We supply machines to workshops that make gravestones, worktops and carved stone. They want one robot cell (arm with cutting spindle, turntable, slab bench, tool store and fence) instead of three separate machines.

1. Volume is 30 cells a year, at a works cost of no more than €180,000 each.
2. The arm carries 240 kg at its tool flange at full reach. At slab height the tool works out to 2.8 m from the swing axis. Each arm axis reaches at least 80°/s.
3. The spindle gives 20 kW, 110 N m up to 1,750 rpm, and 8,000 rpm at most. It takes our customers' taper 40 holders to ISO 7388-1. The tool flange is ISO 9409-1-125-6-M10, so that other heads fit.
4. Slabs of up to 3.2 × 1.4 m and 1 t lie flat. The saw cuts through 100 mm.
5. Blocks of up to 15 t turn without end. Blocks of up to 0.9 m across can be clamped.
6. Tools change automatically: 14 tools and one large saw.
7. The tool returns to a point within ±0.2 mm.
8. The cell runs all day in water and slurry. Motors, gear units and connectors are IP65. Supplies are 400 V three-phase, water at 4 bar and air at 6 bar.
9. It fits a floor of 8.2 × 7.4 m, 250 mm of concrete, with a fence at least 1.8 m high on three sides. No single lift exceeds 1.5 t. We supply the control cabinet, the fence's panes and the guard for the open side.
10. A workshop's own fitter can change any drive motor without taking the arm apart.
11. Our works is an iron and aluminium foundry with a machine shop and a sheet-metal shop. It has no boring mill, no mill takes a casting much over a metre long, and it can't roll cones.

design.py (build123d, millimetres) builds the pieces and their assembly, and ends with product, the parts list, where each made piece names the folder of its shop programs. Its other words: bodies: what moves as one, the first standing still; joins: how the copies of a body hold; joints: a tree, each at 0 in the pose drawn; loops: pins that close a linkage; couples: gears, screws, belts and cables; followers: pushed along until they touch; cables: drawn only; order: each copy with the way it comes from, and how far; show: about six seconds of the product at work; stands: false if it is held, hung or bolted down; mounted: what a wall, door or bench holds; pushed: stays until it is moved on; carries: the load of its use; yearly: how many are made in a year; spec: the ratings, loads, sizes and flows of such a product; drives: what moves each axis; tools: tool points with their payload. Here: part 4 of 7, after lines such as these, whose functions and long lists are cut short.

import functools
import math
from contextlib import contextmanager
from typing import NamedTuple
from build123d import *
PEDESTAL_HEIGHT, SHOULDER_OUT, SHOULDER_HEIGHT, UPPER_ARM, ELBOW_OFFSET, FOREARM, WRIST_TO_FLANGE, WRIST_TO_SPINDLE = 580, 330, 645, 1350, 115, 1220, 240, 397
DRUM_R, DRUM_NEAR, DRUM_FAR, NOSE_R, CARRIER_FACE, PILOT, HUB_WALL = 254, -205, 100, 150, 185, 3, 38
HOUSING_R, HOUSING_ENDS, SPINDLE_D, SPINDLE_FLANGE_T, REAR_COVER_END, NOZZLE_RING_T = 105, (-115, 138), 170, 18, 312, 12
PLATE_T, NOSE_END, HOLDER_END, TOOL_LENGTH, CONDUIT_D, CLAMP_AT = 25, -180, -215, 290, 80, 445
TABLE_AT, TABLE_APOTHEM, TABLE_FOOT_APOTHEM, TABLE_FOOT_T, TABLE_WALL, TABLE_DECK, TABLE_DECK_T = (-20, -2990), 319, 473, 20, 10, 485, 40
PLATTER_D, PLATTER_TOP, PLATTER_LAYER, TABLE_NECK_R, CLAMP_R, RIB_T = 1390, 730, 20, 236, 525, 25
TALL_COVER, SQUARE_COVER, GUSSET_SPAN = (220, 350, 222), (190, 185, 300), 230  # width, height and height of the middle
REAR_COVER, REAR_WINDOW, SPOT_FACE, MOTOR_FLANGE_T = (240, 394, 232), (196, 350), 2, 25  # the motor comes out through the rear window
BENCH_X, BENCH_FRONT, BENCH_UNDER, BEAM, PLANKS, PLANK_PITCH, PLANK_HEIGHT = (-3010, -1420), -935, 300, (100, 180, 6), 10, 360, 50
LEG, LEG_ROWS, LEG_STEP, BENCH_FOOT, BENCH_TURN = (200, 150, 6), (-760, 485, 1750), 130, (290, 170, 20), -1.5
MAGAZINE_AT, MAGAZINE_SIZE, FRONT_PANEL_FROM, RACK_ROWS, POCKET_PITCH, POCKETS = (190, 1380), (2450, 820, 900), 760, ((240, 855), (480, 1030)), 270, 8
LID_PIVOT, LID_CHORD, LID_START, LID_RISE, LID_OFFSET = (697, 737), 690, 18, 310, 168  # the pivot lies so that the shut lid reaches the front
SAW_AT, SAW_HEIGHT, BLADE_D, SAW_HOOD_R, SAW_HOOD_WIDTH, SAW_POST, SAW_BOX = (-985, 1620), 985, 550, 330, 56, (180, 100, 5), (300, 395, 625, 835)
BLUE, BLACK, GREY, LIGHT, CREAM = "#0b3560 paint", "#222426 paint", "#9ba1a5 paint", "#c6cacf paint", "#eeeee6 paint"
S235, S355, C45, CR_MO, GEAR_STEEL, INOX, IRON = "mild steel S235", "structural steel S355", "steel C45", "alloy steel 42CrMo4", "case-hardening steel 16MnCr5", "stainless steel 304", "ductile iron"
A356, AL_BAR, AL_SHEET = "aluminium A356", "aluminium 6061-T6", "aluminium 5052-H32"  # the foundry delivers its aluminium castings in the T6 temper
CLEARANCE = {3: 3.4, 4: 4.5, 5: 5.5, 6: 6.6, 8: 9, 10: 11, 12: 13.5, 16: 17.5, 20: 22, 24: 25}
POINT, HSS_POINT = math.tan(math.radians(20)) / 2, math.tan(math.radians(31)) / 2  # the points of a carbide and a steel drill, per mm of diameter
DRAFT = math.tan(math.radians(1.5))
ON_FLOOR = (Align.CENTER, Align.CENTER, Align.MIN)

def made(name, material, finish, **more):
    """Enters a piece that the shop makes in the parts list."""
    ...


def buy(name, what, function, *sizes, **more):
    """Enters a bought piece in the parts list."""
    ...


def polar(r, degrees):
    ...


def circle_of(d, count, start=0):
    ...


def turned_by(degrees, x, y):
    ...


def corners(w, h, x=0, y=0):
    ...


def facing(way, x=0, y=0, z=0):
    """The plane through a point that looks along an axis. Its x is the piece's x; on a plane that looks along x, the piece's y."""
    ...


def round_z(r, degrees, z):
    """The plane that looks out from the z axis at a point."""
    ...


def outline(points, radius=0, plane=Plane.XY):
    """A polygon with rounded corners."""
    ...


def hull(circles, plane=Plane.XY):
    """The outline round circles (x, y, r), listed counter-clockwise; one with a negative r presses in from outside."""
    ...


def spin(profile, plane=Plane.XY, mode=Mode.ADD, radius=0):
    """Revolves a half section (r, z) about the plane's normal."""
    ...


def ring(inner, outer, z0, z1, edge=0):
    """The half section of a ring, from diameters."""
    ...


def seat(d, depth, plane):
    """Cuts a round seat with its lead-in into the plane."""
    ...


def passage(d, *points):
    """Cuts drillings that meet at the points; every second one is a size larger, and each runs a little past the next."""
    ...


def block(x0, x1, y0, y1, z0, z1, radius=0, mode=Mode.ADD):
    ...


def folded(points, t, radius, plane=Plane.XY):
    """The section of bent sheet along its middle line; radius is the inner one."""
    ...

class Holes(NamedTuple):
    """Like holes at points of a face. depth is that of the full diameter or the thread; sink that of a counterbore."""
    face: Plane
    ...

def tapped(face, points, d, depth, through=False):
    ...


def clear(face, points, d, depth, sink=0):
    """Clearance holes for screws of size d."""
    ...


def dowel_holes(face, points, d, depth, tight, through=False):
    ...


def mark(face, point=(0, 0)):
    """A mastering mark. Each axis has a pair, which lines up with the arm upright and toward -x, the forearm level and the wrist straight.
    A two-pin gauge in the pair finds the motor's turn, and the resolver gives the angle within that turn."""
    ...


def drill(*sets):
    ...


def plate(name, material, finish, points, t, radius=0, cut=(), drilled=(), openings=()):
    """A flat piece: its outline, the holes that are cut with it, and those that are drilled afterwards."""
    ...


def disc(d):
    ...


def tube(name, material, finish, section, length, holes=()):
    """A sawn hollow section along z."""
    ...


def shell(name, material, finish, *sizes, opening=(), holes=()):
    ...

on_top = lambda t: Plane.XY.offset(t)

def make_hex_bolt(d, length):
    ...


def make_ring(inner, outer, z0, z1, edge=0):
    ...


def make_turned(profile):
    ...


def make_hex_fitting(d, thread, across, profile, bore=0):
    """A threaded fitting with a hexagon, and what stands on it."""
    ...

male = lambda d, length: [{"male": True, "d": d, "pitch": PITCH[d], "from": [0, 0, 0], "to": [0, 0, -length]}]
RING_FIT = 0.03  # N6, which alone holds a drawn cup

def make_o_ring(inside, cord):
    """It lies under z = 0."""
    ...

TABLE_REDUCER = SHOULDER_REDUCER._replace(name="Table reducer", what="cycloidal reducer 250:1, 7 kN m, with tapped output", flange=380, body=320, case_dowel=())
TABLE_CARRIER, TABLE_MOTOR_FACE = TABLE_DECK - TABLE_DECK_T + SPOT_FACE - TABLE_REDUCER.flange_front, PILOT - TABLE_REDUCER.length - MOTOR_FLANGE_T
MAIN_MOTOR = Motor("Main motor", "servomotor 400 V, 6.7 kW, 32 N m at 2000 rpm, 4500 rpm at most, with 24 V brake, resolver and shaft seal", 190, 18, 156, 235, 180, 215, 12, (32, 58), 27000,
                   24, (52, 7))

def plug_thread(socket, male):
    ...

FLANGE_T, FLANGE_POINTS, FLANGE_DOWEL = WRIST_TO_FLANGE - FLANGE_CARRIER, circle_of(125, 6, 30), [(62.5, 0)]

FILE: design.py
# ---------------------------------------------------------------- spindle

ADAPTER_FACE = WRIST_TO_SPINDLE - WRIST_TO_FLANGE
PLATE_BACK, HOUSING_FOOT = ADAPTER_FACE - PLATE_T, ADAPTER_FACE - 2 * PLATE_T
ADAPTER = [(20, -6), (39.2, -6), (39.98, -5.2), (39.98, 0), (103, 0), (105, 2), (105, PLATE_T - 1), (104, PLATE_T), (20, PLATE_T)]
PLATE_SCREWS, PLATE_DOWELS = circle_of(176, 4, 45), circle_of(176, 2)  # two dowels at each face of the plate keep the tool point when the head comes off
ADAPTER_HOLES = [clear(Plane.XY.offset(PLATE_T), FLANGE_POINTS, 10, PLATE_T, 11), tapped(Plane.XY.offset(PLATE_T), PLATE_SCREWS, 12, PLATE_T, True),
                 dowel_holes(Plane.XY.offset(PLATE_T), FLANGE_DOWEL, 10, PLATE_T, False, True), dowel_holes(Plane.XY.offset(PLATE_T), PLATE_DOWELS, 8, PLATE_T, False, True)]
ADAPTER_MARK = mark(round_z(105, -90, 8))


@made("Flange adapter", AL_BAR, CREAM)
def make_flange_adapter():
    with BuildPart() as adapter:
        spin(ADAPTER)
        drill(*ADAPTER_HOLES, ADAPTER_MARK)
    return adapter.part


FOOT_HALF, RIBS, RIB_WIDTH, HOUSING_FOOT_T = 132, (-86, 12, 110), 16, 20
HOUSING_SCREWS = [(side * 118, (a + b) / 2) for side in (1, -1) for a, b in zip(RIBS, RIBS[1:])]
STRAP_SCREWS, STRAP_T, STRAP_WIDTH = [(0, 130), (0, 172)], 8, 70
HOUSING_DOWELS, PLATE_EDGE, BLOCK_SCREWS = [(side * 118, RIBS[1]) for side in (1, -1)], -108, [(120, side * 21) for side in (1, -1)]
SPINDLE_PLATE_OUTLINE = [(-FOOT_HALF, PLATE_EDGE), (FOOT_HALF, PLATE_EDGE), (FOOT_HALF, 130), (45, 192), (-45, 192), (-FOOT_HALF, 130)]
SPINDLE_PLATE_HOLES = [clear(facing("-Z"), PLATE_SCREWS, 12, PLATE_T, 13), tapped(facing("-Z"), [(y, -z) for y, z in HOUSING_SCREWS], 12, PLATE_T, True),
                       tapped(facing("-Z"), [(y, -z) for y, z in STRAP_SCREWS], 10, PLATE_T, True),
                       dowel_holes(facing("-Z"), PLATE_DOWELS + [(y, -z) for y, z in HOUSING_DOWELS], 8, PLATE_T, True, True)]
PLATE_EDGE_HOLES = tapped(facing("-Y", y=PLATE_EDGE), [(y, x - HOUSING_FOOT) for x, y in BLOCK_SCREWS], 8, 20)


@made("Spindle plate", AL_BAR, CREAM)
def make_spindle_plate():
    with BuildPart() as plate:
        extrude(outline(SPINDLE_PLATE_OUTLINE, 14), PLATE_T)
        drill(*SPINDLE_PLATE_HOLES, PLATE_EDGE_HOLES)
    return plate.part


SPINDLE_SCREWS = circle_of(190, 6, 0)
SPINDLE_HOUSING_HOLES = {"front": tapped(facing("-Z", z=HOUSING_ENDS[0]), SPINDLE_SCREWS, 8, 18), "foot": clear(facing("+X", HOUSING_FOOT), HOUSING_SCREWS, 12, HOUSING_FOOT_T + 4),
                         "dowels": dowel_holes(facing("+X", HOUSING_FOOT), HOUSING_DOWELS, 8, 11, False),
                         "air": tapped(facing("-Y", 0, -HOUSING_R, -60), [(0, 0)], 10, HOUSING_R - SPINDLE_D / 2 + 1, True)}
SPINDLE_SEAT = 40


def spindle_housing_skin(stock=0):
    with BuildPart() as frame:
        back = HOUSING_FOOT + stock + FOOT_HALF * DRAFT
        for side in (1, -1):
            extrude(outline([(14, RIBS[0] - RIB_WIDTH / 2 - 3), (back, RIBS[0] - RIB_WIDTH / 2 - 3), (back, RIBS[2] + RIB_WIDTH / 2 + 3), (14, RIBS[2] + RIB_WIDTH / 2 + 3)], 0,
                            facing("-Y")), side * FOOT_HALF, taper=1.5)
            for a, b in zip(RIBS, RIBS[1:]):
                pocket = outline([(-20, a + RIB_WIDTH / 2 + 1), (HOUSING_FOOT - HOUSING_FOOT_T, a + RIB_WIDTH / 2 + 1), (HOUSING_FOOT - HOUSING_FOOT_T, b - RIB_WIDTH / 2 - 1),
                                  (-20, b - RIB_WIDTH / 2 - 1)], 8, facing("-Y", y=-side * 62))
                extrude(pocket, side * 75, taper=-1.5, mode=Mode.SUBTRACT)
            extrude(outline([(0, side * 98), (70, side * (FOOT_HALF + 1)), (0, side * (FOOT_HALF + 1))], 0, Plane.XY.offset(-120)), 260, mode=Mode.SUBTRACT)
        if not stock:
            block(HOUSING_FOOT, back + 5, -140, 140, -120, 140, mode=Mode.SUBTRACT)
    with BuildPart() as skin:
        spin(ring(0, 2 * HOUSING_R, HOUSING_ENDS[0] - stock, HOUSING_ENDS[1] + stock))
        add(frame.part)
    return skin.part


def spindle_housing_room(stock=0):
    (z0, z1), r = HOUSING_ENDS, SPINDLE_D / 2
    return make_turned([(0, z0 - 10), (r - stock, z0 - 10), (r - stock, z0 + SPINDLE_SEAT - 2 * stock), (r + 3, z0 + SPINDLE_SEAT + 6), (r + 3, z1 + 10), (0, z1 + 10)])


@made("Spindle housing", A356, BLUE)
def make_spindle_housing():
    with BuildPart() as housing:
        add(spindle_housing_skin())
        add(spindle_housing_room(), mode=Mode.SUBTRACT)
        seat(SPINDLE_D, 4, facing("-Z", z=HOUSING_ENDS[0]))
        drill(*SPINDLE_HOUSING_HOLES.values())
    return housing.part


SPINDLE_FRONT, SPINDLE_REAR, COVER_END_T = HOUSING_ENDS[0] - SPINDLE_FLANGE_T, 262, 12
SPINDLE_POSTS = [(-20, 62), (-20, -62)]
SPINDLE_THREADS = tapped(Plane.XY.offset(REAR_COVER_END - COVER_END_T), SPINDLE_POSTS, 8, 16)
TAPER = (44.45, 68.4)  # 7:24 taper, size 40: gauge diameter and length
taper_tip = TAPER[0] / 2 - TAPER[1] * 7 / 48
CONDUIT_OFFSET, INLET_AT, NOZZLE_POINTS = 43, (-72, 0), circle_of(190, 6, 30)
INLET_THREAD = tapped(Plane.XY.offset(REAR_COVER_END - COVER_END_T), [INLET_AT], 16, 15)
GALLERY, WATER_WAY, O_RING, O_RING_DEPTH = SPINDLE_FRONT + 9, 8, (10.5, 1.5), 1.2
# The rear ports lie under the conduit. The wheel's and the saw's water each have a way of their own down the jacket, so that whichever is on cools the spindle
POWER_AT, WATER_AT, SAW_WATER_AT, RELEASE_AT, SEAL_AIR_AT = (facing("+Z", x, y, SPINDLE_REAR) for x, y in ((58, 0), (22, -20), (22, 20), (47, 33), (47, -33)))
JACKET_R, CROSS_DRILLING, SAW_WAY, SAW_JACKET, GALLERY_ARC = 78, SPINDLE_REAR - 22, 11, (58, 78), (86, 308)  # the saw's channel from and to, the gallery's start and sweep
JACKET_AT, SAW_OUTLET = (-JACKET_R, 0), facing("+X", 44, 124, GALLERY)
SPINDLE_PORTS = [*(tapped(port, [(0, 0)], 16, 12) for port in (WATER_AT, SAW_WATER_AT, SAW_OUTLET)), *(tapped(port, [(0, 0)], 10, 10) for port in (RELEASE_AT, SEAL_AIR_AT))]
power_thread = lambda face, is_male: {"male": is_male, "d": 40, "pitch": 1.5, "from": list(face.offset(2).origin), "to": list(face.offset(14).origin)}


def make_spindle_body():
    with BuildPart() as body:
        spin([(36, NOSE_END + 8), (58, NOSE_END + 8), (62, NOSE_END + 12), (62, SPINDLE_FRONT), (HOUSING_R, SPINDLE_FRONT), (HOUSING_R, HOUSING_ENDS[0]),
              (SPINDLE_D / 2 - 0.02, HOUSING_ENDS[0]), (SPINDLE_D / 2 - 0.02, SPINDLE_REAR),
              (0, SPINDLE_REAR), (0, 224), (55, 224), (55, 190), (72, 190), (72, -70), (55, -70), (55, SPINDLE_FRONT - 22), (36, SPINDLE_FRONT - 22)])
        with Locations(*[(x, y, SPINDLE_REAR) for x, y in SPINDLE_POSTS]):
            Cylinder(9, REAR_COVER_END - COVER_END_T - SPINDLE_REAR, align=ON_FLOOR)
        # The water comes in under the conduit, and runs down the jacket to a gallery in the flange, and from there to each nozzle
        spin(ring(0, 24, SPINDLE_REAR, REAR_COVER_END - COVER_END_T), facing("+Z", *INLET_AT))
        spin(ring(0, 40, 0, 14), POWER_AT)
        spin(ring(0, WATER_WAY, CROSS_DRILLING - 4, REAR_COVER_END), facing("+Z", *INLET_AT), Mode.SUBTRACT)
        spin(ring(0, WATER_WAY, GALLERY, SPINDLE_REAR - 10), facing("+Z", *JACKET_AT), Mode.SUBTRACT)
        spin(ring(0, WATER_WAY, CROSS_DRILLING - 4 - SPINDLE_REAR, 0), WATER_AT, Mode.SUBTRACT)
        across = Vector(WATER_AT.origin.X, WATER_AT.origin.Y) - Vector(JACKET_AT)
        spin(ring(0, WATER_WAY - 1, 0, across.length), Plane((*JACKET_AT, CROSS_DRILLING), z_dir=across), Mode.SUBTRACT)
        revolve(outline(ring(144, 168, GALLERY - 3, GALLERY + 3), 0, Plane.XZ.rotated((0, 0, GALLERY_ARC[0]))), Axis.Z, GALLERY_ARC[1], mode=Mode.SUBTRACT)
        # The saw's water runs down a flat channel, and leaves by a lug on the flange
        x, y, _ = SAW_OUTLET.offset(-20).origin
        block(x - 12, x + 14, HOUSING_R - 12, y, SPINDLE_FRONT, HOUSING_ENDS[0])
        spin(ring(0, 28, -34, 0, 1), SAW_OUTLET)
        revolve(outline(ring(2 * JACKET_R - 5, 2 * JACKET_R + 7, GALLERY - 4, CROSS_DRILLING + 4), 0, Plane.XZ.rotated((0, 0, SAW_JACKET[0]))), Axis.Z, SAW_JACKET[1] - SAW_JACKET[0],
                mode=Mode.SUBTRACT)
        passage(SAW_WAY, SAW_WATER_AT.origin, SAW_WATER_AT.offset(CROSS_DRILLING - SPINDLE_REAR).origin, (x, JACKET_R - 2, CROSS_DRILLING))
        passage(SAW_WAY, SAW_OUTLET.origin, (x, y, GALLERY), (x, JACKET_R - 6, GALLERY))
        # The seal's air blows out through the gap round the shaft's nose. The release air works a piston on the drawbar; these two are not drawn
        heading = math.degrees(math.atan2(SEAL_AIR_AT.origin.Y, SEAL_AIR_AT.origin.X))
        way_down = ((JACKET_R, CROSS_DRILLING), (JACKET_R, GALLERY + 20), (58.5, GALLERY + 20), (58.5, NOSE_END + 17), (34, NOSE_END + 17))
        passage(3, SEAL_AIR_AT.origin, SEAL_AIR_AT.offset(CROSS_DRILLING - SPINDLE_REAR).origin, *[(*polar(r, heading), z) for r, z in way_down])
        for x, y in NOZZLE_POINTS:
            spin(ring(0, 5, 80, math.hypot(x, y)), Plane((0, 0, GALLERY), z_dir=(x, y, 0)), Mode.SUBTRACT)
            spin(ring(0, 6, SPINDLE_FRONT, GALLERY + 3), facing("+Z", x, y), Mode.SUBTRACT)
            spin(ring(O_RING[0] - 0.2, O_RING[0] + 3.8, SPINDLE_FRONT, SPINDLE_FRONT + O_RING_DEPTH), facing("+Z", x, y), Mode.SUBTRACT)
        drill(clear(facing("-Z", z=SPINDLE_FRONT), SPINDLE_SCREWS, 8, SPINDLE_FLANGE_T), SPINDLE_THREADS, INLET_THREAD, *SPINDLE_PORTS)
    return body.part


# ISO 7388-1, size 40: the flange's diameter and faces, its V groove's middle, root and width at the root, and the drive slots' width and floors
HOLDER_FLANGE, GROOVE_AT, GROOVE_ROOT, GROOVE_WIDTH, DRIVE_SLOT, SLOT_FLOORS = (63.55, -3.2, -19.1), -11.1, 56.25, 3.75, 16.1, (25, -22.8)


def make_spindle_shaft():
    with BuildPart() as shaft:
        spin([((TAPER[0] - RING_FIT) / 2, NOSE_END), (35, NOSE_END), (35, -50), (45, -50), (45, 170), (35, 170), (35, 222), (0, 222), (0, NOSE_END + 100),
              (taper_tip - RING_FIT / 2, NOSE_END + 100), (taper_tip - RING_FIT / 2, NOSE_END + TAPER[1])])
        with Locations((0, 0, NOSE_END - 8)), PolarLocations(29.5, 2):
            Box(8, DRIVE_SLOT - 0.2, 8, align=ON_FLOOR)
    return shaft.part


SPINDLE = "synchronous spindle motor 400 V, 20 kW, 110 N m up to 1750 rpm, 8000 rpm at most, water-cooled, taper 40, with air-released drawbar, air seal and sensors"
buy("Spindle body", SPINDLE, make_spindle_body, finish="steel", grams=22500,
    threads=[t for h in (SPINDLE_THREADS, INLET_THREAD, *SPINDLE_PORTS) for t in h.threads()] + [power_thread(POWER_AT, True)])
buy("Spindle stator", SPINDLE, make_ring, 92, 144, -60, 180, finish="copper", grams=16800)
buy("Spindle bearing", SPINDLE, make_ring, 70.1, 110, 0, 20, finish="steel", grams=600)
buy("Spindle shaft", SPINDLE, make_spindle_shaft, finish="steel", grams=12800)
buy("Spindle plug", "keyed power plug M40 x 1.5, 75 A, with signal contacts, IP67", make_turned, [(0, 15), (20, 15), (20, 2), (23, 2), (23, 18), (16, 24), (16, 32), (0, 32)],
    finish="chrome", grams=260, threads=[power_thread(Plane.XY, False)])
FITTING_LENGTHS = {16: 28, 8: 20}  # by hose
for hose_d, (d, thread, across, bore) in {16: (16, 10, 24, SAW_WAY), 8: (10, 8, 14, 5)}.items():
    buy(f"Hose fitting {hose_d}", f"stainless push-in fitting M{d} with sealing ring, for hose {hose_d}", make_hex_fitting, d, thread, across,
        [(across / 2 - 1, 7), (across / 2 - 1, FITTING_LENGTHS[hose_d]), (0, FITTING_LENGTHS[hose_d])], bore, finish="steel", material="steel", threads=male(d, thread))

TOOL_END = HOLDER_END - NOSE_END - TOOL_LENGTH


def shank(gauge, tool):
    """A taper 40 with its pull stud, and the half section of the tool that goes on from its neck."""
    (d, top, bottom), root = HOLDER_FLANGE, GROOVE_ROOT / 2
    mouth = GROOVE_WIDTH / 2 + (d / 2 - root) * math.tan(math.radians(30))
    points = [(0, 92), (7, 92), (9.5, 88), (7, 84), (7, TAPER[1]), (taper_tip, TAPER[1]), (TAPER[0] / 2, 0), (TAPER[0] / 2, top), (d / 2, top), (d / 2, GROOVE_AT + mouth),
              (root, GROOVE_AT + GROOVE_WIDTH / 2), (root, GROOVE_AT - GROOVE_WIDTH / 2), (d / 2, GROOVE_AT - mouth), (d / 2, bottom), (25, bottom), (25, HOLDER_END - NOSE_END)]
    spin([(r, z + gauge) for r, z in points] + tool)
    for floor in SLOT_FLOORS:
        block(floor, 2 * floor, -DRIVE_SLOT / 2, DRIVE_SLOT / 2, gauge + bottom, gauge + top, mode=Mode.SUBTRACT)


def make_tool_holder():
    with BuildPart() as holder:
        shank(0, [(21, HOLDER_END - NOSE_END - 3), (21, TOOL_END), (10.5, TOOL_END), (10.5, TOOL_END - 15), (0, TOOL_END - 15)])
    return holder.part


buy("Tool holder", "diamond wheel 90 x 15 on a long holder, taper 40", make_tool_holder, finish="chrome", material="steel")
buy("Diamond wheel", "diamond wheel 90 x 15 on a long holder, taper 40", make_ring, 21, 90, TOOL_END - 15, TOOL_END, 1.5, finish="brass", material="steel")
DISC_TOOL = "diamond cutting disc 280 on a long holder, taper 40"


def make_disc_holder():
    with BuildPart() as holder:
        shank(0, [(21, HOLDER_END - NOSE_END - 3), (21, TOOL_END + 8), (65, TOOL_END + 6), (65, TOOL_END - 6), (12.7, TOOL_END - 6), (12.7, TOOL_END - 10), (65, TOOL_END - 10),
                  (65, TOOL_END - 15), (0, TOOL_END - 15)])
    return holder.part


buy("Disc holder", DISC_TOOL, make_disc_holder, finish="chrome", material="steel")
buy("Cutting disc", DISC_TOOL, make_ring, 25.4, 280, TOOL_END - 10, TOOL_END - 6, finish="brass", material="steel")

NOZZLE_RING = ring(128, 220, 0, NOZZLE_RING_T, 1)
NOZZLE_RING_HOLES = [clear(Plane.XY.offset(NOZZLE_RING_T), SPINDLE_SCREWS, 8, NOZZLE_RING_T), tapped(Plane.XY.offset(NOZZLE_RING_T), NOZZLE_POINTS, 10, NOZZLE_RING_T, True)]


@made("Nozzle ring", "brass C360", "brass")
def make_nozzle_ring():
    with BuildPart() as piece:
        spin(NOZZLE_RING)
        drill(*NOZZLE_RING_HOLES)
    return piece.part


NOZZLE_AIM, NOZZLE_BORE, NOZZLE_LENGTH = Plane.XY.offset(6).rotated((0, -8, 0)), 1.6, 22  # six give 15 litres a minute at 4 bar; their tips stay 11 over a fork or cradle


def make_water_nozzle():
    """Its tip leans toward -x, at the wheel."""
    with BuildPart() as nozzle:
        add(make_hex_fitting(10, 11, 14, [(6.5, 7), (6.5, 9), (0, 9)]))
        spin([(0, 0), (5.5, 0), (3, NOZZLE_LENGTH), (0, NOZZLE_LENGTH)], NOZZLE_AIM)
        spin(ring(0, 4, -11, 7.5), mode=Mode.SUBTRACT)
        spin(ring(0, NOZZLE_BORE, 0, NOZZLE_LENGTH), NOZZLE_AIM, Mode.SUBTRACT)
    return nozzle.part


buy("Water nozzle", "swivelling water nozzle M10, bore 1.6", make_water_nozzle, finish="steel", grams=25, threads=male(10, 11))
buy("Flush coupling", "self-sealing stainless quick coupling M16", make_hex_fitting, 16, 24, 24, [(15, 7), (15, 66, 2), (0, 66)], finish="steel", grams=250, threads=male(16, 24))


buy("O-ring", "O-ring 10.5 x 1.5, NBR 70", make_o_ring, *O_RING, finish="black rubber", material="rubber NBR")

# The saw's torque pin enters the stop block as the taper seats, and holds the saw's hood still. Its O-ring seals in the reamed socket, and the saw's water goes on through it
TORQUE_R, TORQUE_PIN_D, BLOCK_X, BLOCK_HALF, BLOCK_FACE, SOCKET_DEPTH = 130, 22, (112, 152), 32, -160, 42
SOCKET_MOUTH, BLOCK_PORT = facing("-Z", TORQUE_R, 0, BLOCK_FACE), facing("+Y", TORQUE_R + 6, BLOCK_HALF, PLATE_EDGE - 15)
STOP_BLOCK_HOLES = {"face": [clear(facing("-Z", z=BLOCK_FACE), BLOCK_SCREWS, 8, PLATE_EDGE - BLOCK_FACE), Holes(SOCKET_MOUTH, [(0, 0)], TORQUE_PIN_D, SOCKET_DEPTH, False, reamed=True)],
                    "side": [tapped(BLOCK_PORT, [(0, 0)], 16, 12), Holes(BLOCK_PORT, [(0, 0)], SAW_WAY, BLOCK_HALF, False)]}


@made("Stop block", INOX, "stainless steel")
def make_stop_block():
    with BuildPart() as piece:
        block(*BLOCK_X, -BLOCK_HALF, BLOCK_HALF, BLOCK_FACE, PLATE_EDGE)
        seat(TORQUE_PIN_D, 2, SOCKET_MOUTH)
        drill(*(h for holes in STOP_BLOCK_HOLES.values() for h in holes))
    return piece.part


REAR_COVER_R, REAR_COVER_WALL, GROMMET_D = 103, 8, CONDUIT_D + 8
PORTS = [round_z(REAR_COVER_R, a, z) for a, z in ((-98, 188), (-78, 180), (-132, 158), (-28, 268))]
COVER_END_HOLES = [clear(Plane.XY.offset(REAR_COVER_END), SPINDLE_POSTS, 8, COVER_END_T), clear(Plane.XY.offset(REAR_COVER_END), [INLET_AT], 16, COVER_END_T)]
PORT_HOLES = [tapped(face, [(0, 0)], 16, 9, True) for face in PORTS]
COVER_END = ring(0, 2 * REAR_COVER_R, REAR_COVER_END - COVER_END_T, REAR_COVER_END)


@made("Spindle cover", "aluminium 6063-T6", LIGHT)
def make_spindle_cover():
    with BuildPart() as cover:
        spin(ring(2 * (REAR_COVER_R - REAR_COVER_WALL), 2 * REAR_COVER_R, HOUSING_ENDS[1], REAR_COVER_END - COVER_END_T))
        drill(*PORT_HOLES)
    return cover.part


@made("Spindle cover end", AL_SHEET, LIGHT)
def make_spindle_cover_end():
    with BuildPart() as end:
        spin(COVER_END)
        drill(*COVER_END_HOLES, Holes(Plane.XY.offset(REAR_COVER_END), [(CONDUIT_OFFSET, 0)], GROMMET_D, COVER_END_T))
    return end.part


CLAMP_T, CLAMP_BACK = 20, PLATE_BACK - 14
CLAMP_SCREWS = [(y, CLAMP_AT + CLAMP_T / 2) for y in (-20, 20)]
CONDUIT_CLAMP_HOLES = tapped(facing("+X", CLAMP_BACK), CLAMP_SCREWS, 8, 16)


@made("Conduit strap", AL_SHEET, "#f7f6e9 paint")
def make_conduit_strap():
    low, high = PLATE_BACK + STRAP_T / 2, CLAMP_BACK + STRAP_T / 2
    with BuildPart() as strap:
        extrude(folded([(low, 112), (low, 250), (high, 330), (high, CLAMP_AT + CLAMP_T + 14)], STRAP_T, 12, facing("-Y", y=STRAP_WIDTH / 2)), STRAP_WIDTH)
        drill(clear(facing("+X", PLATE_BACK + STRAP_T), STRAP_SCREWS, 10, STRAP_T), clear(facing("+X", CLAMP_BACK + STRAP_T), CLAMP_SCREWS, 8, STRAP_T))
    return strap.part


# The clamp is split on the conduit's axis, and two screws draw its cap onto a rubber liner
CLAMP_GAP, CAP_SCREWS_AT = 1, [(side * 54, CLAMP_AT + CLAMP_T / 2) for side in (1, -1)]
CLAMP_THREADS = tapped(facing("-X", CONDUIT_OFFSET + CLAMP_GAP / 2), [(y, -z) for y, z in CAP_SCREWS_AT], 6, 14)._replace(point=HSS_POINT)
CLAMP_CAP_HOLES = clear(facing("+X", CONDUIT_OFFSET - CLAMP_GAP / 2), CAP_SCREWS_AT, 6, CONDUIT_OFFSET - CLAMP_GAP / 2)


def clamp_half(half, holes=()):
    with BuildPart() as clamp:
        with BuildSketch(Plane.XY.offset(CLAMP_AT)):
            add(outline(half + [(x, -y) for x, y in half[::-1]], 2))
            with Locations((CONDUIT_OFFSET, 0)):
                Circle(GROMMET_D / 2, mode=Mode.SUBTRACT)
        extrude(amount=CLAMP_T)
        drill(*holes)
    return clamp.part


CLAMP_HALVES = {"Conduit clamp": ([(CLAMP_BACK, 36), (86, 62), (CONDUIT_OFFSET + CLAMP_GAP / 2, 62)], [CONDUIT_CLAMP_HOLES, CLAMP_THREADS]),
                "Clamp cap": ([(CONDUIT_OFFSET - CLAMP_GAP / 2, 62), (0, 62), (0, 46), (-13, 46), (-22, 36)], [CLAMP_CAP_HOLES])}
for name, sizes in CLAMP_HALVES.items():
    made(name, AL_SHEET, "#e4e4d6 paint")(functools.partial(clamp_half, *sizes))


def make_grommet(t):
    """It is drawn into its hole, and grips the conduit."""
    inner, waist, lip = CONDUIT_D / 2 - 0.5, GROMMET_D / 2 + 1, GROMMET_D / 2 + 3
    return make_turned([(inner, -3), (waist, -3), (lip, 0), (waist, 0), (waist, t), (lip, t), (lip, t + 3), (inner, t + 3)])


for name, t in (("Conduit grommet", COVER_END_T), ("Clamp liner", CLAMP_T)):
    buy(name, f"sealing grommet for corrugated conduit NW70, hole {GROMMET_D} x {t}", make_grommet, t, finish="black rubber", material="rubber EPDM")


# ---------------------------------------------------------------- rotary table

octagon = lambda apothem: circle_of(2 * apothem / math.cos(math.pi / 8), 8, 22.5)
GUSSETED = (45, 135, 225, 315)
TABLE_ANCHORS, TABLE_LEVELLERS = [polar(TABLE_FOOT_APOTHEM - 45, a) for a in GUSSETED], [turned_by(a, TABLE_FOOT_APOTHEM - 45, y) for a in GUSSETED for y in (-58, 58)]
plate("Table foot", S235, GREY, octagon(TABLE_FOOT_APOTHEM), TABLE_FOOT_T, 10,
      [Holes(on_top(TABLE_FOOT_T), [(0, 0)], 520, TABLE_FOOT_T), clear(on_top(TABLE_FOOT_T), TABLE_ANCHORS, 20, TABLE_FOOT_T)],
      [tapped(on_top(TABLE_FOOT_T), TABLE_LEVELLERS, 16, TABLE_FOOT_T, True)])
plate("Table gusset", S235, GREY, [(0, 0), (140, 0), (140, 14), (16, 205), (0, 205)], 15)
TABLE_COVER_T = 3
SQUARE_SCREWS = [p for i, j in corners(2, 2) for p in ((i * (SQUARE_COVER[0] / 2 - 11), j * (SQUARE_COVER[1] / 2 - 42)),
                                                       (i * (SQUARE_COVER[0] / 2 - 44), j * (SQUARE_COVER[1] / 2 - 11)))]
tall_screws = lambda cover: [(i * (cover[0] / 2 - 11), y) for i in (1, -1) for y in (-100, 0, 100)] + corners(96, cover[1] - 22)
TALL_SCREWS, REAR_SCREWS = tall_screws(TALL_COVER), tall_screws(REAR_COVER)
plate("Square cover", S235, "#71797b paint", corners(*SQUARE_COVER[:2]), TABLE_COVER_T, 28, [clear(on_top(TABLE_COVER_T), SQUARE_SCREWS, 6, TABLE_COVER_T)])
plate("Tall cover", S235, "#71797b paint", corners(*TALL_COVER[:2]), TABLE_COVER_T, 28, [clear(on_top(TABLE_COVER_T), TALL_SCREWS, 6, TABLE_COVER_T)])
TABLE_SOCKETS = [(-40, -70), (40, -70)]  # power and feedback
plate("Socket cover", S235, "#71797b paint", corners(*REAR_COVER[:2]), TABLE_COVER_T, 28,
      [clear(on_top(TABLE_COVER_T), REAR_SCREWS, 6, TABLE_COVER_T), Holes(on_top(TABLE_COVER_T), TABLE_SOCKETS, 33, TABLE_COVER_T)])
wall_face = lambda a, z: Plane((*polar(TABLE_APOTHEM, a), z), (*polar(1, a + 90), 0), (*polar(1, a), 0))
window_of = lambda cover: (cover[0] - 60, cover[1] - 56)
SIDE_COVERS = [("Square cover", a, SQUARE_COVER[2], window_of(SQUARE_COVER), SQUARE_SCREWS) for a in (45, -45)]
TABLE_WALLS = {"Table rear wall": [("Socket cover", 0, REAR_COVER[2], REAR_WINDOW, REAR_SCREWS), *SIDE_COVERS],
               "Table wall": [("Tall cover", 0, TALL_COVER[2], window_of(TALL_COVER), TALL_SCREWS), *SIDE_COVERS]}  # each cover's heading, height, window and screws
table_wall_holes = lambda covers: [tapped(wall_face(a, z), points, 6, TABLE_WALL, True) for _, a, z, _, points in covers]


def make_table_wall(covers):
    """Half of the eight-sided base."""
    middle = TABLE_APOTHEM - TABLE_WALL / 2
    with BuildPart() as wall:
        extrude(folded([(0, -middle), *(octagon(middle)[k] for k in (6, 7, 0, 1)), (0, middle)], TABLE_WALL, 12, on_top(TABLE_FOOT_T)), TABLE_DECK - TABLE_DECK_T - TABLE_FOOT_T,
                dir=(0, 0, 1))
        for _, a, z, window, _ in covers:
            extrude(outline(corners(*window), 20, wall_face(a, z)), -TABLE_WALL, mode=Mode.SUBTRACT)
        drill(*table_wall_holes(covers))
    return wall.part


for name, covers in TABLE_WALLS.items():
    made(name, S235, GREY)(functools.partial(make_table_wall, covers))

# Deck and hub are machined after welding, with pilots for the slewing rings and the reducer. A thin flex plate takes the reducer's torque to the
# platter, and leaves the block's weight and tilt to the slewing bearing
SLEW_D, SLEW_PARTING, SLEW_BORE, SLEW_SEAT, FLEX_T, HUB_T, HUB_POCKET = 452, 390, 328, TABLE_DECK - PILOT, 2, 40, (250, 24)
SLEW_OUTER, SLEW_INNER, SLEW_HEIGHT, HUB_UNDER = circle_of(424, 12), circle_of(358, 8, 22.5), TABLE_CARRIER - SLEW_SEAT, TABLE_CARRIER - PILOT
DECK_SPOT_D, DECK_LAND = TABLE_REDUCER.flange + 4, SLEW_PARTING - 10
DECK_HOLES = {"under": tapped(facing("-Z", z=SPOT_FACE), TABLE_REDUCER.case_points, 12, TABLE_DECK_T - SPOT_FACE, True),
              "top": tapped(on_top(TABLE_DECK_T - PILOT), SLEW_OUTER, 12, TABLE_DECK_T - PILOT, True),
              "mark": mark(on_top(TABLE_DECK_T), polar(TABLE_NECK_R + 10, 90))}


@made("Table deck", S235, GREY)
def make_table_deck():
    with BuildPart() as deck:
        extrude(outline(octagon(TABLE_APOTHEM), 22), TABLE_DECK_T)
        seat(SLEW_D + 0.04, PILOT, on_top(TABLE_DECK_T))
        spin(ring(0, DECK_LAND, 0, TABLE_DECK_T))
        spin(ring(0, TABLE_REDUCER.body + 0.04, 0, TABLE_DECK_T), mode=Mode.SUBTRACT)
        spin(ring(0, DECK_SPOT_D, 0, SPOT_FACE), mode=Mode.SUBTRACT)
        drill(*DECK_HOLES.values())
    return deck.part


# The reducer's oil is pumped in and drained through the motor flange. Its air passes the flex plate to a vent in the middle of the hub, sheltered by the platter
TABLE_VENT = tapped(facing("-Z", z=HUB_POCKET[1]), [(0, 0)], 16, HUB_T - HUB_POCKET[1], True)
TABLE_OIL_PORTS, MOTOR_FLANGE_RELIEF = circle_of(280, 2, 90), (TABLE_REDUCER.body - 10, PILOT + 2)
MOTOR_FLANGE_HOLES = [clear(on_top(MOTOR_FLANGE_T - PILOT), TABLE_REDUCER.case_points, 12, MOTOR_FLANGE_T - PILOT),
                      *(tapped(on_top(MOTOR_FLANGE_T - MOTOR_FLANGE_RELIEF[1]), points, d, MOTOR_FLANGE_T - MOTOR_FLANGE_RELIEF[1], True)
                        for points, d in ((MAIN_MOTOR.points, 12), (TABLE_OIL_PORTS, 16)))]


@made("Table motor flange", S235, GREY)
def make_table_motor_flange():
    with BuildPart() as flange:
        spin(ring(MAIN_MOTOR.spigot + 0.02, TABLE_REDUCER.flange + 16, 0, MOTOR_FLANGE_T))
        seat(TABLE_REDUCER.flange + 0.04, PILOT, on_top(MOTOR_FLANGE_T))
        spin(ring(0, MOTOR_FLANGE_RELIEF[0], MOTOR_FLANGE_T - MOTOR_FLANGE_RELIEF[1], MOTOR_FLANGE_T), mode=Mode.SUBTRACT)
        drill(*MOTOR_FLANGE_HOLES)
    return flange.part


SLEW_THREADS, SLEW_OUTER_T = tapped(on_top(SLEW_HEIGHT), SLEW_INNER, 16, 31), SLEW_HEIGHT - 14
SLEW_SPIGOT_PLAY = 0.14  # each ring's spigot is f9


def make_slewing_ring(outer):
    with BuildPart() as piece:
        spin(ring(SLEW_PARTING + 0.1, SLEW_D - SLEW_SPIGOT_PLAY, 0, SLEW_OUTER_T, 1) if outer else ring(SLEW_BORE, SLEW_PARTING, 12, SLEW_HEIGHT, 1))
        if not outer:
            spin(ring(SLEW_PARTING - SLEW_SPIGOT_PLAY, SLEW_PARTING + 2, SLEW_HEIGHT - HUB_RECESS, SLEW_HEIGHT), mode=Mode.SUBTRACT)
        drill(clear(on_top(SLEW_OUTER_T), SLEW_OUTER, 12, SLEW_OUTER_T, 13) if outer else SLEW_THREADS)
    return piece.part


SLEWING = "sealed crossed-roller slewing bearing 328 x 452, 900 kN axial"
buy("Table bearing outer ring", SLEWING, make_slewing_ring, True, finish="steel", material="steel")
buy("Table bearing inner ring", SLEWING, make_slewing_ring, False, finish="steel", material="steel", threads=SLEW_THREADS.threads())
SLEW_SEAL = ((-0.8, 3), (6, -0.8), (7, 0.5), (3, 7), (-0.8, 7))  # it is stretched onto the inner ring, and its lip presses on the outer one
buy("Table bearing seal", SLEWING, make_turned, [(r + SLEW_PARTING / 2, z + SLEW_OUTER_T) for r, z in SLEW_SEAL], finish="black rubber", material="rubber NBR")
plate("Flex plate", INOX, "stainless steel", functools.partial(disc, SLEW_PARTING - 0.4), FLEX_T, 0,
      [clear(on_top(FLEX_T), TABLE_REDUCER.carrier_points + SLEW_INNER + TABLE_VENT.points, 16, FLEX_T)])

# The neck is a skirt that turns with the hub and ends just over the deck, so that slurry runs off outside the bearing
NECK_T, NECK_GAP, NECK_SEAM, HATCH_ANGLE, HATCH, HATCH_T = 3, 4, 20, 165, (30, 66), 2
NECK_HEIGHT = HUB_UNDER + HUB_T - 2 - TABLE_DECK - NECK_GAP
HATCH_FROM, HATCH_UNDER = HATCH_ANGLE - HATCH[0] / 2 - NECK_SEAM, 5
HATCH_SCREWS = [(a, z) for a in (2.5, HATCH[0] - 2.5) for z in (7, 36)]  # degrees and height
plate("Neck rim", INOX, "stainless steel", functools.partial(disc, 2 * TABLE_NECK_R + 20), NECK_T, 0, [Holes(on_top(NECK_T), [(0, 0)], 2 * TABLE_NECK_R, NECK_T)])
shell("Table neck", INOX, "stainless steel", TABLE_NECK_R - NECK_T, NECK_T, NECK_HEIGHT, 359.6, opening=(HATCH_FROM + 6, HATCH_FROM + HATCH[0] - 6, 14, 48),
      holes=[*(tapped(round_z(TABLE_NECK_R, HATCH_FROM + a, HATCH_UNDER + z), [(0, 0)], 4, NECK_T + 0.1, True) for a, z in HATCH_SCREWS),
             Holes(round_z(TABLE_NECK_R, 90 - NECK_SEAM, 8), [(0, 0)], 3, NECK_T + 0.1)])
shell("Neck hatch", INOX, "stainless steel", TABLE_NECK_R, HATCH_T, HATCH[1], HATCH[0],
      holes=[clear(round_z(TABLE_NECK_R + HATCH_T, a, z), [(0, 0)], 4, HATCH_T + 0.1) for a, z in HATCH_SCREWS])
RIB_FOOT, RIB_TOP, HUB_RECESS = HUB_UNDER + HUB_T, PLATTER_TOP - 2 * PLATTER_LAYER, PILOT + FLEX_T
HUB_HOLES = clear(facing("-Z", z=HUB_RECESS), SLEW_INNER, 16, HUB_T - HUB_RECESS)


@made("Platter hub", S235, GREY)
def make_platter_hub():
    with BuildPart() as hub:
        spin(ring(0, 2 * (TABLE_NECK_R - NECK_T), 0, HUB_T))
        seat(SLEW_PARTING + 0.04, HUB_RECESS, facing("-Z"))
        for d, depth in ((SLEW_BORE, HUB_RECESS + 2), HUB_POCKET):
            spin(ring(0, d, 0, depth), mode=Mode.SUBTRACT)
        drill(HUB_HOLES, TABLE_VENT)
    return hub.part


plate("Platter rib", S235, GREY, [(124, 0), (TABLE_NECK_R - 10, 0), (TABLE_NECK_R + 10, 14), (655, RIB_TOP - RIB_FOOT - 32), (655, RIB_TOP - RIB_FOOT), (124, RIB_TOP - RIB_FOOT)],
      RIB_T)
SLOTS = [22.5 + 45 * k for k in range(8)]
CLAMP_BOLT, CLAMP_SLOT, CLAMP_PITCH = 55, (38, 88), 50  # the clamp's slot bridges the pitch of the holes, so that it meets a block of any size
CLAMP_HOLES = [polar(CLAMP_R + CLAMP_BOLT - CLAMP_PITCH * k, a) for a in SLOTS for k in range(8)]
plate("Platter base", S235, GREY, functools.partial(disc, PLATTER_D), PLATTER_LAYER, 0, (), [tapped(on_top(PLATTER_LAYER), CLAMP_HOLES, 16, PLATTER_LAYER, True)])


def platter_slots():
    with BuildSketch() as sketch:
        with PolarLocations(395, 8, SLOTS[0]):
            SlotOverall(510, 22)
    return sketch.sketch


plate("Platter top", S235, GREY, functools.partial(disc, PLATTER_D), PLATTER_LAYER, openings=[platter_slots])
JACK_HEIGHT = 46
CLAMP_BODY_HOLES = [tapped(facing("+X", 21), [(-48, JACK_HEIGHT), (48, JACK_HEIGHT)], 16, 24, True), clear(facing("+X", 21), [(0, JACK_HEIGHT)], 8, 24, 3)]


def block_clamp_blank(stock=0):
    with BuildPart() as clamp:
        extrude(outline(corners(112, 186, 50), 6), 20, taper=2)
        if stock:
            extrude(outline(corners(112, 186, 50), 6), -stock, taper=-2)
        extrude(outline(corners(22, 182, 9), 3, on_top(10)), 64, taper=1.2)
        for side in (1, -1):
            loft([outline(corners(end - 8 - inset, 16 - 2 * inset, (end + 8 + inset) / 2, side * 81), 0, on_top(z)) for z, end, inset in ((18, 102, 0), (72, 24, 1.5))], ruled=True)
    return clamp.part


@made("Block clamp", IRON, GREY)
def make_block_clamp():
    with BuildPart() as clamp:
        add(block_clamp_blank())
        with BuildSketch(), Locations((sum(CLAMP_SLOT) / 2, 0)):
            SlotCenterToCenter(CLAMP_SLOT[1] - CLAMP_SLOT[0], CLEARANCE[16])
        extrude(amount=20, mode=Mode.SUBTRACT)
        drill(*CLAMP_BODY_HOLES)
    return clamp.part


plate("Clamp jaw", S235, GREY, corners(180, 70), 15, 4, (), [tapped(on_top(15), [(0, JACK_HEIGHT - 40)], 8, 15, True)])

# ---------------------------------------------------------------- bench

GALVANISED = "zinc steel"
BENCH_WIDTH, BENCH_LENGTH, BENCH_TOP = BENCH_X[1] - BENCH_X[0], PLANKS * PLANK_PITCH, BENCH_UNDER + BEAM[1]
LEG_CAP_T, PLANK_SCREW, BENCH_ANCHOR, BENCH_JACK, JACK_LENGTH = 10, 60, [(-142, 0)], [(-52, 0)], 340


def vents(length):
    """Holes under a beam that welding closes, through which air and zinc run out."""
    return Holes(facing("-Y", y=-BEAM[1] / 2), [(0, 200), (0, length - 200)], 20, BEAM[2])


tube("Bench end beam", S235, GALVANISED, BEAM, BENCH_WIDTH - 10)
tube("Bench cross beam", S235, GALVANISED, BEAM, BENCH_WIDTH - 2 * BEAM[0], [vents(BENCH_WIDTH - 2 * BEAM[0])])
tube("Bench side beam", S235, GALVANISED, BEAM, BENCH_LENGTH - 2 * BEAM[0],
     [tapped(facing("+Y", y=BEAM[1] / 2), [(0, BEAM[0] - PLANK_PITCH * (k + 0.5) - PLANK_SCREW) for k in range(PLANKS)], 6, BEAM[2], True), vents(BENCH_LENGTH - 2 * BEAM[0])])
tube("Bench leg", S235, GALVANISED, LEG, BENCH_UNDER - BENCH_FOOT[2] - LEG_CAP_T)
plate("Beam cap", S235, GALVANISED, corners(*BEAM[:2]), 5, 2 * BEAM[2], [Holes(on_top(5), [(0, 64)], 12, 5)])
plate("Leg cap", S235, GALVANISED, corners(*LEG[:2]), LEG_CAP_T, 2 * LEG[2], [clear(on_top(LEG_CAP_T), BENCH_JACK, 20, LEG_CAP_T)])
plate("Bench foot", S235, GALVANISED, corners(*BENCH_FOOT[:2], -35), BENCH_FOOT[2], 5, [clear(on_top(BENCH_FOOT[2]), BENCH_ANCHOR, 20, BENCH_FOOT[2])],
      [tapped(on_top(BENCH_FOOT[2]), BENCH_JACK, 20, BENCH_FOOT[2], True)])
buy("Levelling screw", f"hexagon levelling screw M20 x {JACK_LENGTH}", make_hex_bolt, 20, JACK_LENGTH, finish="zinc steel", material="steel", threads=male(20, JACK_LENGTH))
plate("Leg gusset", S235, GALVANISED, [(0, 0), (0, BEAM[1] - 4), (-45, BEAM[1] - 4), (-105, 20), (-105, 0)], 12)
PLANK_HALF, PLANK_SKIN = PLANK_PITCH / 2 - 5, 12
PLANK_FEET = (-140, PLANK_SCREW - 120, PLANK_SCREW, 140)
PLANK_SECTION = [(-PLANK_HALF, PLANK_HEIGHT), (-PLANK_HALF, PLANK_HEIGHT - PLANK_SKIN)]
for x in PLANK_FEET:
    PLANK_SECTION += [(x - 22, PLANK_HEIGHT - PLANK_SKIN), (x - 22, 0), (x + 22, 0), (x + 22, PLANK_HEIGHT - PLANK_SKIN)]
PLANK_SECTION += [(PLANK_HALF, PLANK_HEIGHT - PLANK_SKIN), (PLANK_HALF, PLANK_HEIGHT)]
PLANK_CELLS = [corners(34, PLANK_HEIGHT - PLANK_SKIN - 6, x, (PLANK_HEIGHT - PLANK_SKIN + 6) / 2) for x in PLANK_FEET]
PLANK_POINTS = [(PLANK_SCREW, -z) for z in (BEAM[0] / 2, BENCH_WIDTH - BEAM[0] / 2)]
PLANK_HOLES = [Holes(facing("+Y", y=PLANK_HEIGHT), PLANK_POINTS, 12, PLANK_SKIN), clear(facing("+Y", y=6), PLANK_POINTS, 6, 6)]


@made("Bench plank", "aluminium 6063-T6", "#565d5f paint")
def make_bench_plank():
    with BuildPart() as plank:
        extrude(outline(PLANK_SECTION), BENCH_WIDTH)
        for cell in PLANK_CELLS:
            extrude(outline(cell), BENCH_WIDTH, mode=Mode.SUBTRACT)
        drill(*PLANK_HOLES)
    return plank.part


# ---------------------------------------------------------------- tool magazine

STAINLESS = "stainless steel"
MAG_LENGTH, MAG_DEPTH, MAG_HEIGHT = MAGAZINE_SIZE
END_T, RACK, MAG_FOOT_T, MAG_ANCHORS, MAG_LEVELLER = 4, (60, 60, 5), 12, [(-60, -56), (60, -56)], [(0, -56)]
LID_UNIT_SCREWS, LID_SCREWS, LID_HUB_D, LID_UNIT = circle_of(100, 4, 45), circle_of(52, 6), 70, 90
at_pivot = lambda points: [(LID_PIVOT[0] + x, LID_PIVOT[1] + y) for x, y in points]
MAG_EAVE, MAG_RIDGE, MAG_POST, MAG_SILL_TOP = 800, (670, 885), (40, 40, 3), MAG_FOOT_T + RACK[1]
POST_X, FRONT_ROWS, END_ROWS = (END_T + 20, FRONT_PANEL_FROM + 20, 1510, MAG_LENGTH - END_T - 20), (300, 610, 888), (160, 475, 770)
TIE_LENGTH, TIE_SCREWS, TIES = 620, (70, 590), ((RACK[0], 45), (MAG_POST[1], 878))  # where each starts, and its height
END_SCREWS = [(y, z) for y in (20, MAG_DEPTH - 20) for z in END_ROWS] + [(y + along, z) for y, z in TIES for along in TIE_SCREWS]
FRONT_SCREWS = [(x, z) for x in POST_X[1:] for z in FRONT_ROWS]
plate("Magazine end", INOX, STAINLESS, [(0, MAG_FOOT_T), (MAG_DEPTH, MAG_FOOT_T), (MAG_DEPTH, MAG_EAVE), (760, 880), (620, MAG_HEIGHT), (620, RACK_ROWS[1][1]),
                                        (540, RACK_ROWS[1][1]), (470, MAG_HEIGHT), (0, MAG_HEIGHT)], END_T, 8,
      [Holes(on_top(END_T), [LID_PIVOT], LID_HUB_D + 2, END_T), clear(on_top(END_T), at_pivot(LID_UNIT_SCREWS), 8, END_T), clear(on_top(END_T), END_SCREWS, 5, END_T)])


def post_threads(headings, places):
    return [tapped(round_z(MAG_POST[0] / 2, a, 0), [(z, 0) for z in places], 5, MAG_POST[2], True) for a in headings]


END_THREADS = post_threads((0, 180), [z - MAG_SILL_TOP for z in END_ROWS])
tube("Magazine post", INOX, STAINLESS, MAG_POST, MAG_HEIGHT - 2 - MAG_SILL_TOP, END_THREADS + post_threads((-90,), [z - MAG_SILL_TOP for z in FRONT_ROWS]))
tube("Magazine rear post", INOX, STAINLESS, MAG_POST, MAG_EAVE - 10 - MAG_SILL_TOP, END_THREADS)
tube("Magazine tie", INOX, STAINLESS, MAG_POST, TIE_LENGTH, post_threads((0, 180), TIE_SCREWS))
POCKET_X = [210 + POCKET_PITCH * k for k in range(POCKETS)]
tube("Magazine sill", INOX, STAINLESS, RACK, MAG_LENGTH - 2 * END_T)
tube("Tool rack", INOX, STAINLESS, RACK, MAG_LENGTH - 2 * END_T, [tapped(facing("+Y", y=RACK[1] / 2), [(0, END_T - x - dx) for x in POCKET_X for dx in (-25, 25)], 5, RACK[2],
                                                                         True)])
plate("Magazine foot", INOX, STAINLESS, corners(200, 150), MAG_FOOT_T, 8, [clear(on_top(MAG_FOOT_T), MAG_ANCHORS, 12, MAG_FOOT_T)],
      [tapped(on_top(MAG_FOOT_T), MAG_LEVELLER, 12, MAG_FOOT_T, True)])
PANEL_T, PANEL_RIBS, RIB_DEPTH, RIB_HALF = 2, (150, 457, 764), 26, 70


@made("Magazine rib", INOX, STAINLESS)
def make_magazine_rib():  # the front's three beads are hat sections welded on
    back, toe = -PANEL_T / 2, RIB_HALF + RIB_DEPTH
    line = [(back, -toe - 16), (back, -toe), (back - RIB_DEPTH, -RIB_HALF), (back - RIB_DEPTH, RIB_HALF), (back, toe), (back, toe + 16)]
    with BuildPart() as rib:
        extrude(folded(line, PANEL_T, 3, facing("+X")), MAG_LENGTH - FRONT_PANEL_FROM, dir=(1, 0, 0))
    return rib.part


plate("Magazine front", INOX, STAINLESS, [(FRONT_PANEL_FROM, 28), (MAG_LENGTH, 28), (MAG_LENGTH, MAG_HEIGHT), (FRONT_PANEL_FROM, MAG_HEIGHT)], PANEL_T, 0,
      [clear(on_top(PANEL_T), FRONT_SCREWS, 5, PANEL_T)])


@made("Magazine back", INOX, STAINLESS)
def make_magazine_back():
    """Its top is bent in to meet the shut lid."""
    with BuildPart() as back:
        line = [(MAG_DEPTH + PANEL_T / 2, 20), (MAG_DEPTH + PANEL_T / 2, MAG_EAVE), MAG_RIDGE]
        extrude(folded(line, PANEL_T, 3, facing("+X", END_T)), MAG_LENGTH - 2 * END_T, dir=(1, 0, 0))
    return back.part


# A tool leaves its fork by 40 to the front, and then upward; the head and the wrist pass the front panel and its posts by 20
FORK_T, FORK_REACH, TONGUE_T, FORK_RECESS, POCKET_R = 8, 105, GROOVE_WIDTH - 0.15, 90, GROOVE_ROOT / 2 + 0.15


def gripper_blank(points, throat):
    """A plate with a pocket about the origin that opens toward +y, and a tab for the holder's drive slot. throat: how far it closes behind the groove's root."""
    half = GROOVE_ROOT / 2 - throat
    with BuildPart() as blank:
        with BuildSketch():
            add(outline(points, 6))
            Circle(POCKET_R, mode=Mode.SUBTRACT)
            add(outline([(side * x, y) for side in (1, -1) for x, y in ((half, 0), (half, 12), (half + 6, 34))[::side]]), mode=Mode.SUBTRACT)
            add(outline(corners(DRIVE_SLOT - 0.4, 10, 0, -SLOT_FLOORS[0] - 5.4)))
        extrude(amount=FORK_T)
    return blank.part


def make_gripper(points, throat, holes):
    """A recess leaves a tongue round the pocket, which enters the holder's V groove."""
    with BuildPart() as gripper:
        add(gripper_blank(points, throat))
        spin(ring(0, FORK_RECESS, TONGUE_T, FORK_T), mode=Mode.SUBTRACT)
        drill(holes)
    return gripper.part


CRADLE_SCREWS = [(-30, -124), (30, -124)]
GRIPPERS = {"Tool fork": ([(-56, -FORK_REACH - 26), (56, -FORK_REACH - 26), (56, 30), (-56, 30)], 0.55, clear(on_top(FORK_T), [(-25, -FORK_REACH), (25, -FORK_REACH)], 5, FORK_T)),
            "Saw cradle": ([(-54, -146), (54, -146), (54, 22), (-54, 22)], GROOVE_ROOT / 2 - POCKET_R, clear(on_top(FORK_T), CRADLE_SCREWS, 8, FORK_T))}
made("Tool fork", "acetal (POM)", "black plastic")(functools.partial(make_gripper, *GRIPPERS["Tool fork"]))
made("Saw cradle", S235, "#d9dadc paint")(functools.partial(make_gripper, *GRIPPERS["Saw cradle"]))
LID_R = ((LID_CHORD / 2) ** 2 + LID_RISE ** 2) / (2 * LID_RISE)
LID_CENTRE, LID_ANGLE = (LID_OFFSET + LID_RISE - LID_R, LID_CHORD / 2 + LID_START), 2 * math.degrees(math.asin(LID_CHORD / 2 / LID_R))
LID_GAP, LID_T = 8, 1.5


def lid_end_outline():
    with BuildSketch() as sketch:
        with Locations(LID_CENTRE):
            Circle(LID_R + 8)
        add(outline(corners(1000, 2000, LID_OFFSET - 500)), mode=Mode.SUBTRACT)
        add(hull([(0, 0, 42), (LID_OFFSET + 60, 150, 70)]))
    return sketch.sketch


plate("Lid end", INOX, STAINLESS, lid_end_outline, END_T, 0, [clear(on_top(END_T), LID_SCREWS, 8, END_T)])
shell("Lid shell", INOX, STAINLESS, LID_R - LID_T, LID_T, MAG_LENGTH + 2 * LID_GAP, LID_ANGLE - 1)
tube("Lid edge", INOX, STAINLESS, (40, 40, 2), MAG_LENGTH + 2 * LID_GAP)
LID_UNIT_THREADS, LID_HUB_THREADS = tapped(Plane.XY, LID_UNIT_SCREWS, 8, 15), tapped(on_top(END_T + LID_GAP), LID_SCREWS, 8, 15)


LID_SOCKET = facing("-Y", 0, -LID_UNIT / 2, -265)


def make_lid_unit(length, sockets_):
    with BuildPart() as case:
        block(-LID_UNIT / 2, LID_UNIT / 2, -LID_UNIT / 2, LID_UNIT / 2, -length, 0, 6)
        for socket in sockets_:
            spin(ring(0, 23, -2, 16), socket)
        spin(ring(0, LID_HUB_D + 0.1, -22, 0), mode=Mode.SUBTRACT)
        drill(LID_UNIT_THREADS)
    return case.part


def make_lid_hub():
    with BuildPart() as hub:
        spin(ring(0, LID_HUB_D, -21.9, END_T + LID_GAP))
        drill(LID_HUB_THREADS)
    return hub.part


for name, what, length, sockets_, grams in (("Lid actuator", "rotary actuator, 24 V 200 W motor with planetary gears, 250 N m at 5 rpm, with brake and end switches, IP65", 300,
                                             [LID_SOCKET], 9000),
                                            ("Lid bearing", "flanged pivot bearing with hub", 30, [], 900)):
    buy(f"{name} case", what, make_lid_unit, length, sockets_, finish="aluminium", grams=grams,
        threads=LID_UNIT_THREADS.threads() + [plug_thread(socket, True) for socket in sockets_])
    buy(f"{name} hub", what, make_lid_hub, finish="steel", grams=950, threads=LID_HUB_THREADS.threads())

# ---------------------------------------------------------------- saw station
# The saw is drawn about its arbor, which points along +z toward its shank; the blade's middle is z = 0.

HOOD_SIDE_T, HOOD_DROP, HOOD_TAIL, ARBOR_SCREWS, ARBOR_GAUGE = 5, 45, 385, circle_of(136, 4, 45), 135
HOOD_HALF, BLADE_THREAD = SAW_HOOD_WIDTH / 2, tapped(facing("-Z", z=-8), [(0, 0)], 20, 32)


def make_saw_blade():
    with BuildPart() as blade:
        spin(ring(60, BLADE_D, -2, 2))
        with PolarLocations(BLADE_D / 2, 36):
            Box(40, 8, 6, mode=Mode.SUBTRACT)
    return blade.part


ARBOR_FLANGE, ARBOR_TOP, PIN_TIP, SPRAY_AT, SPRAY_X = HOOD_HALF + 23, 88, ARBOR_GAUGE + 42, (-62, HOOD_HALF + 15), (-345, -240)
PIN_O_RING, PIN_GROOVE = (17.6, 2.5), (18, PIN_TIP - 11, 3.3)  # the groove's root, start and width; the socket squeezes the ring by a fifth
SPRAY_PIPE, JET_D, JETS = (16, 12), 3, (-250, -264)  # four jets give 25 litres a minute with 4 bar at the spindle
SPRAY_SCREW, SPRAY_TAB_T = [(-265, -30)], 6
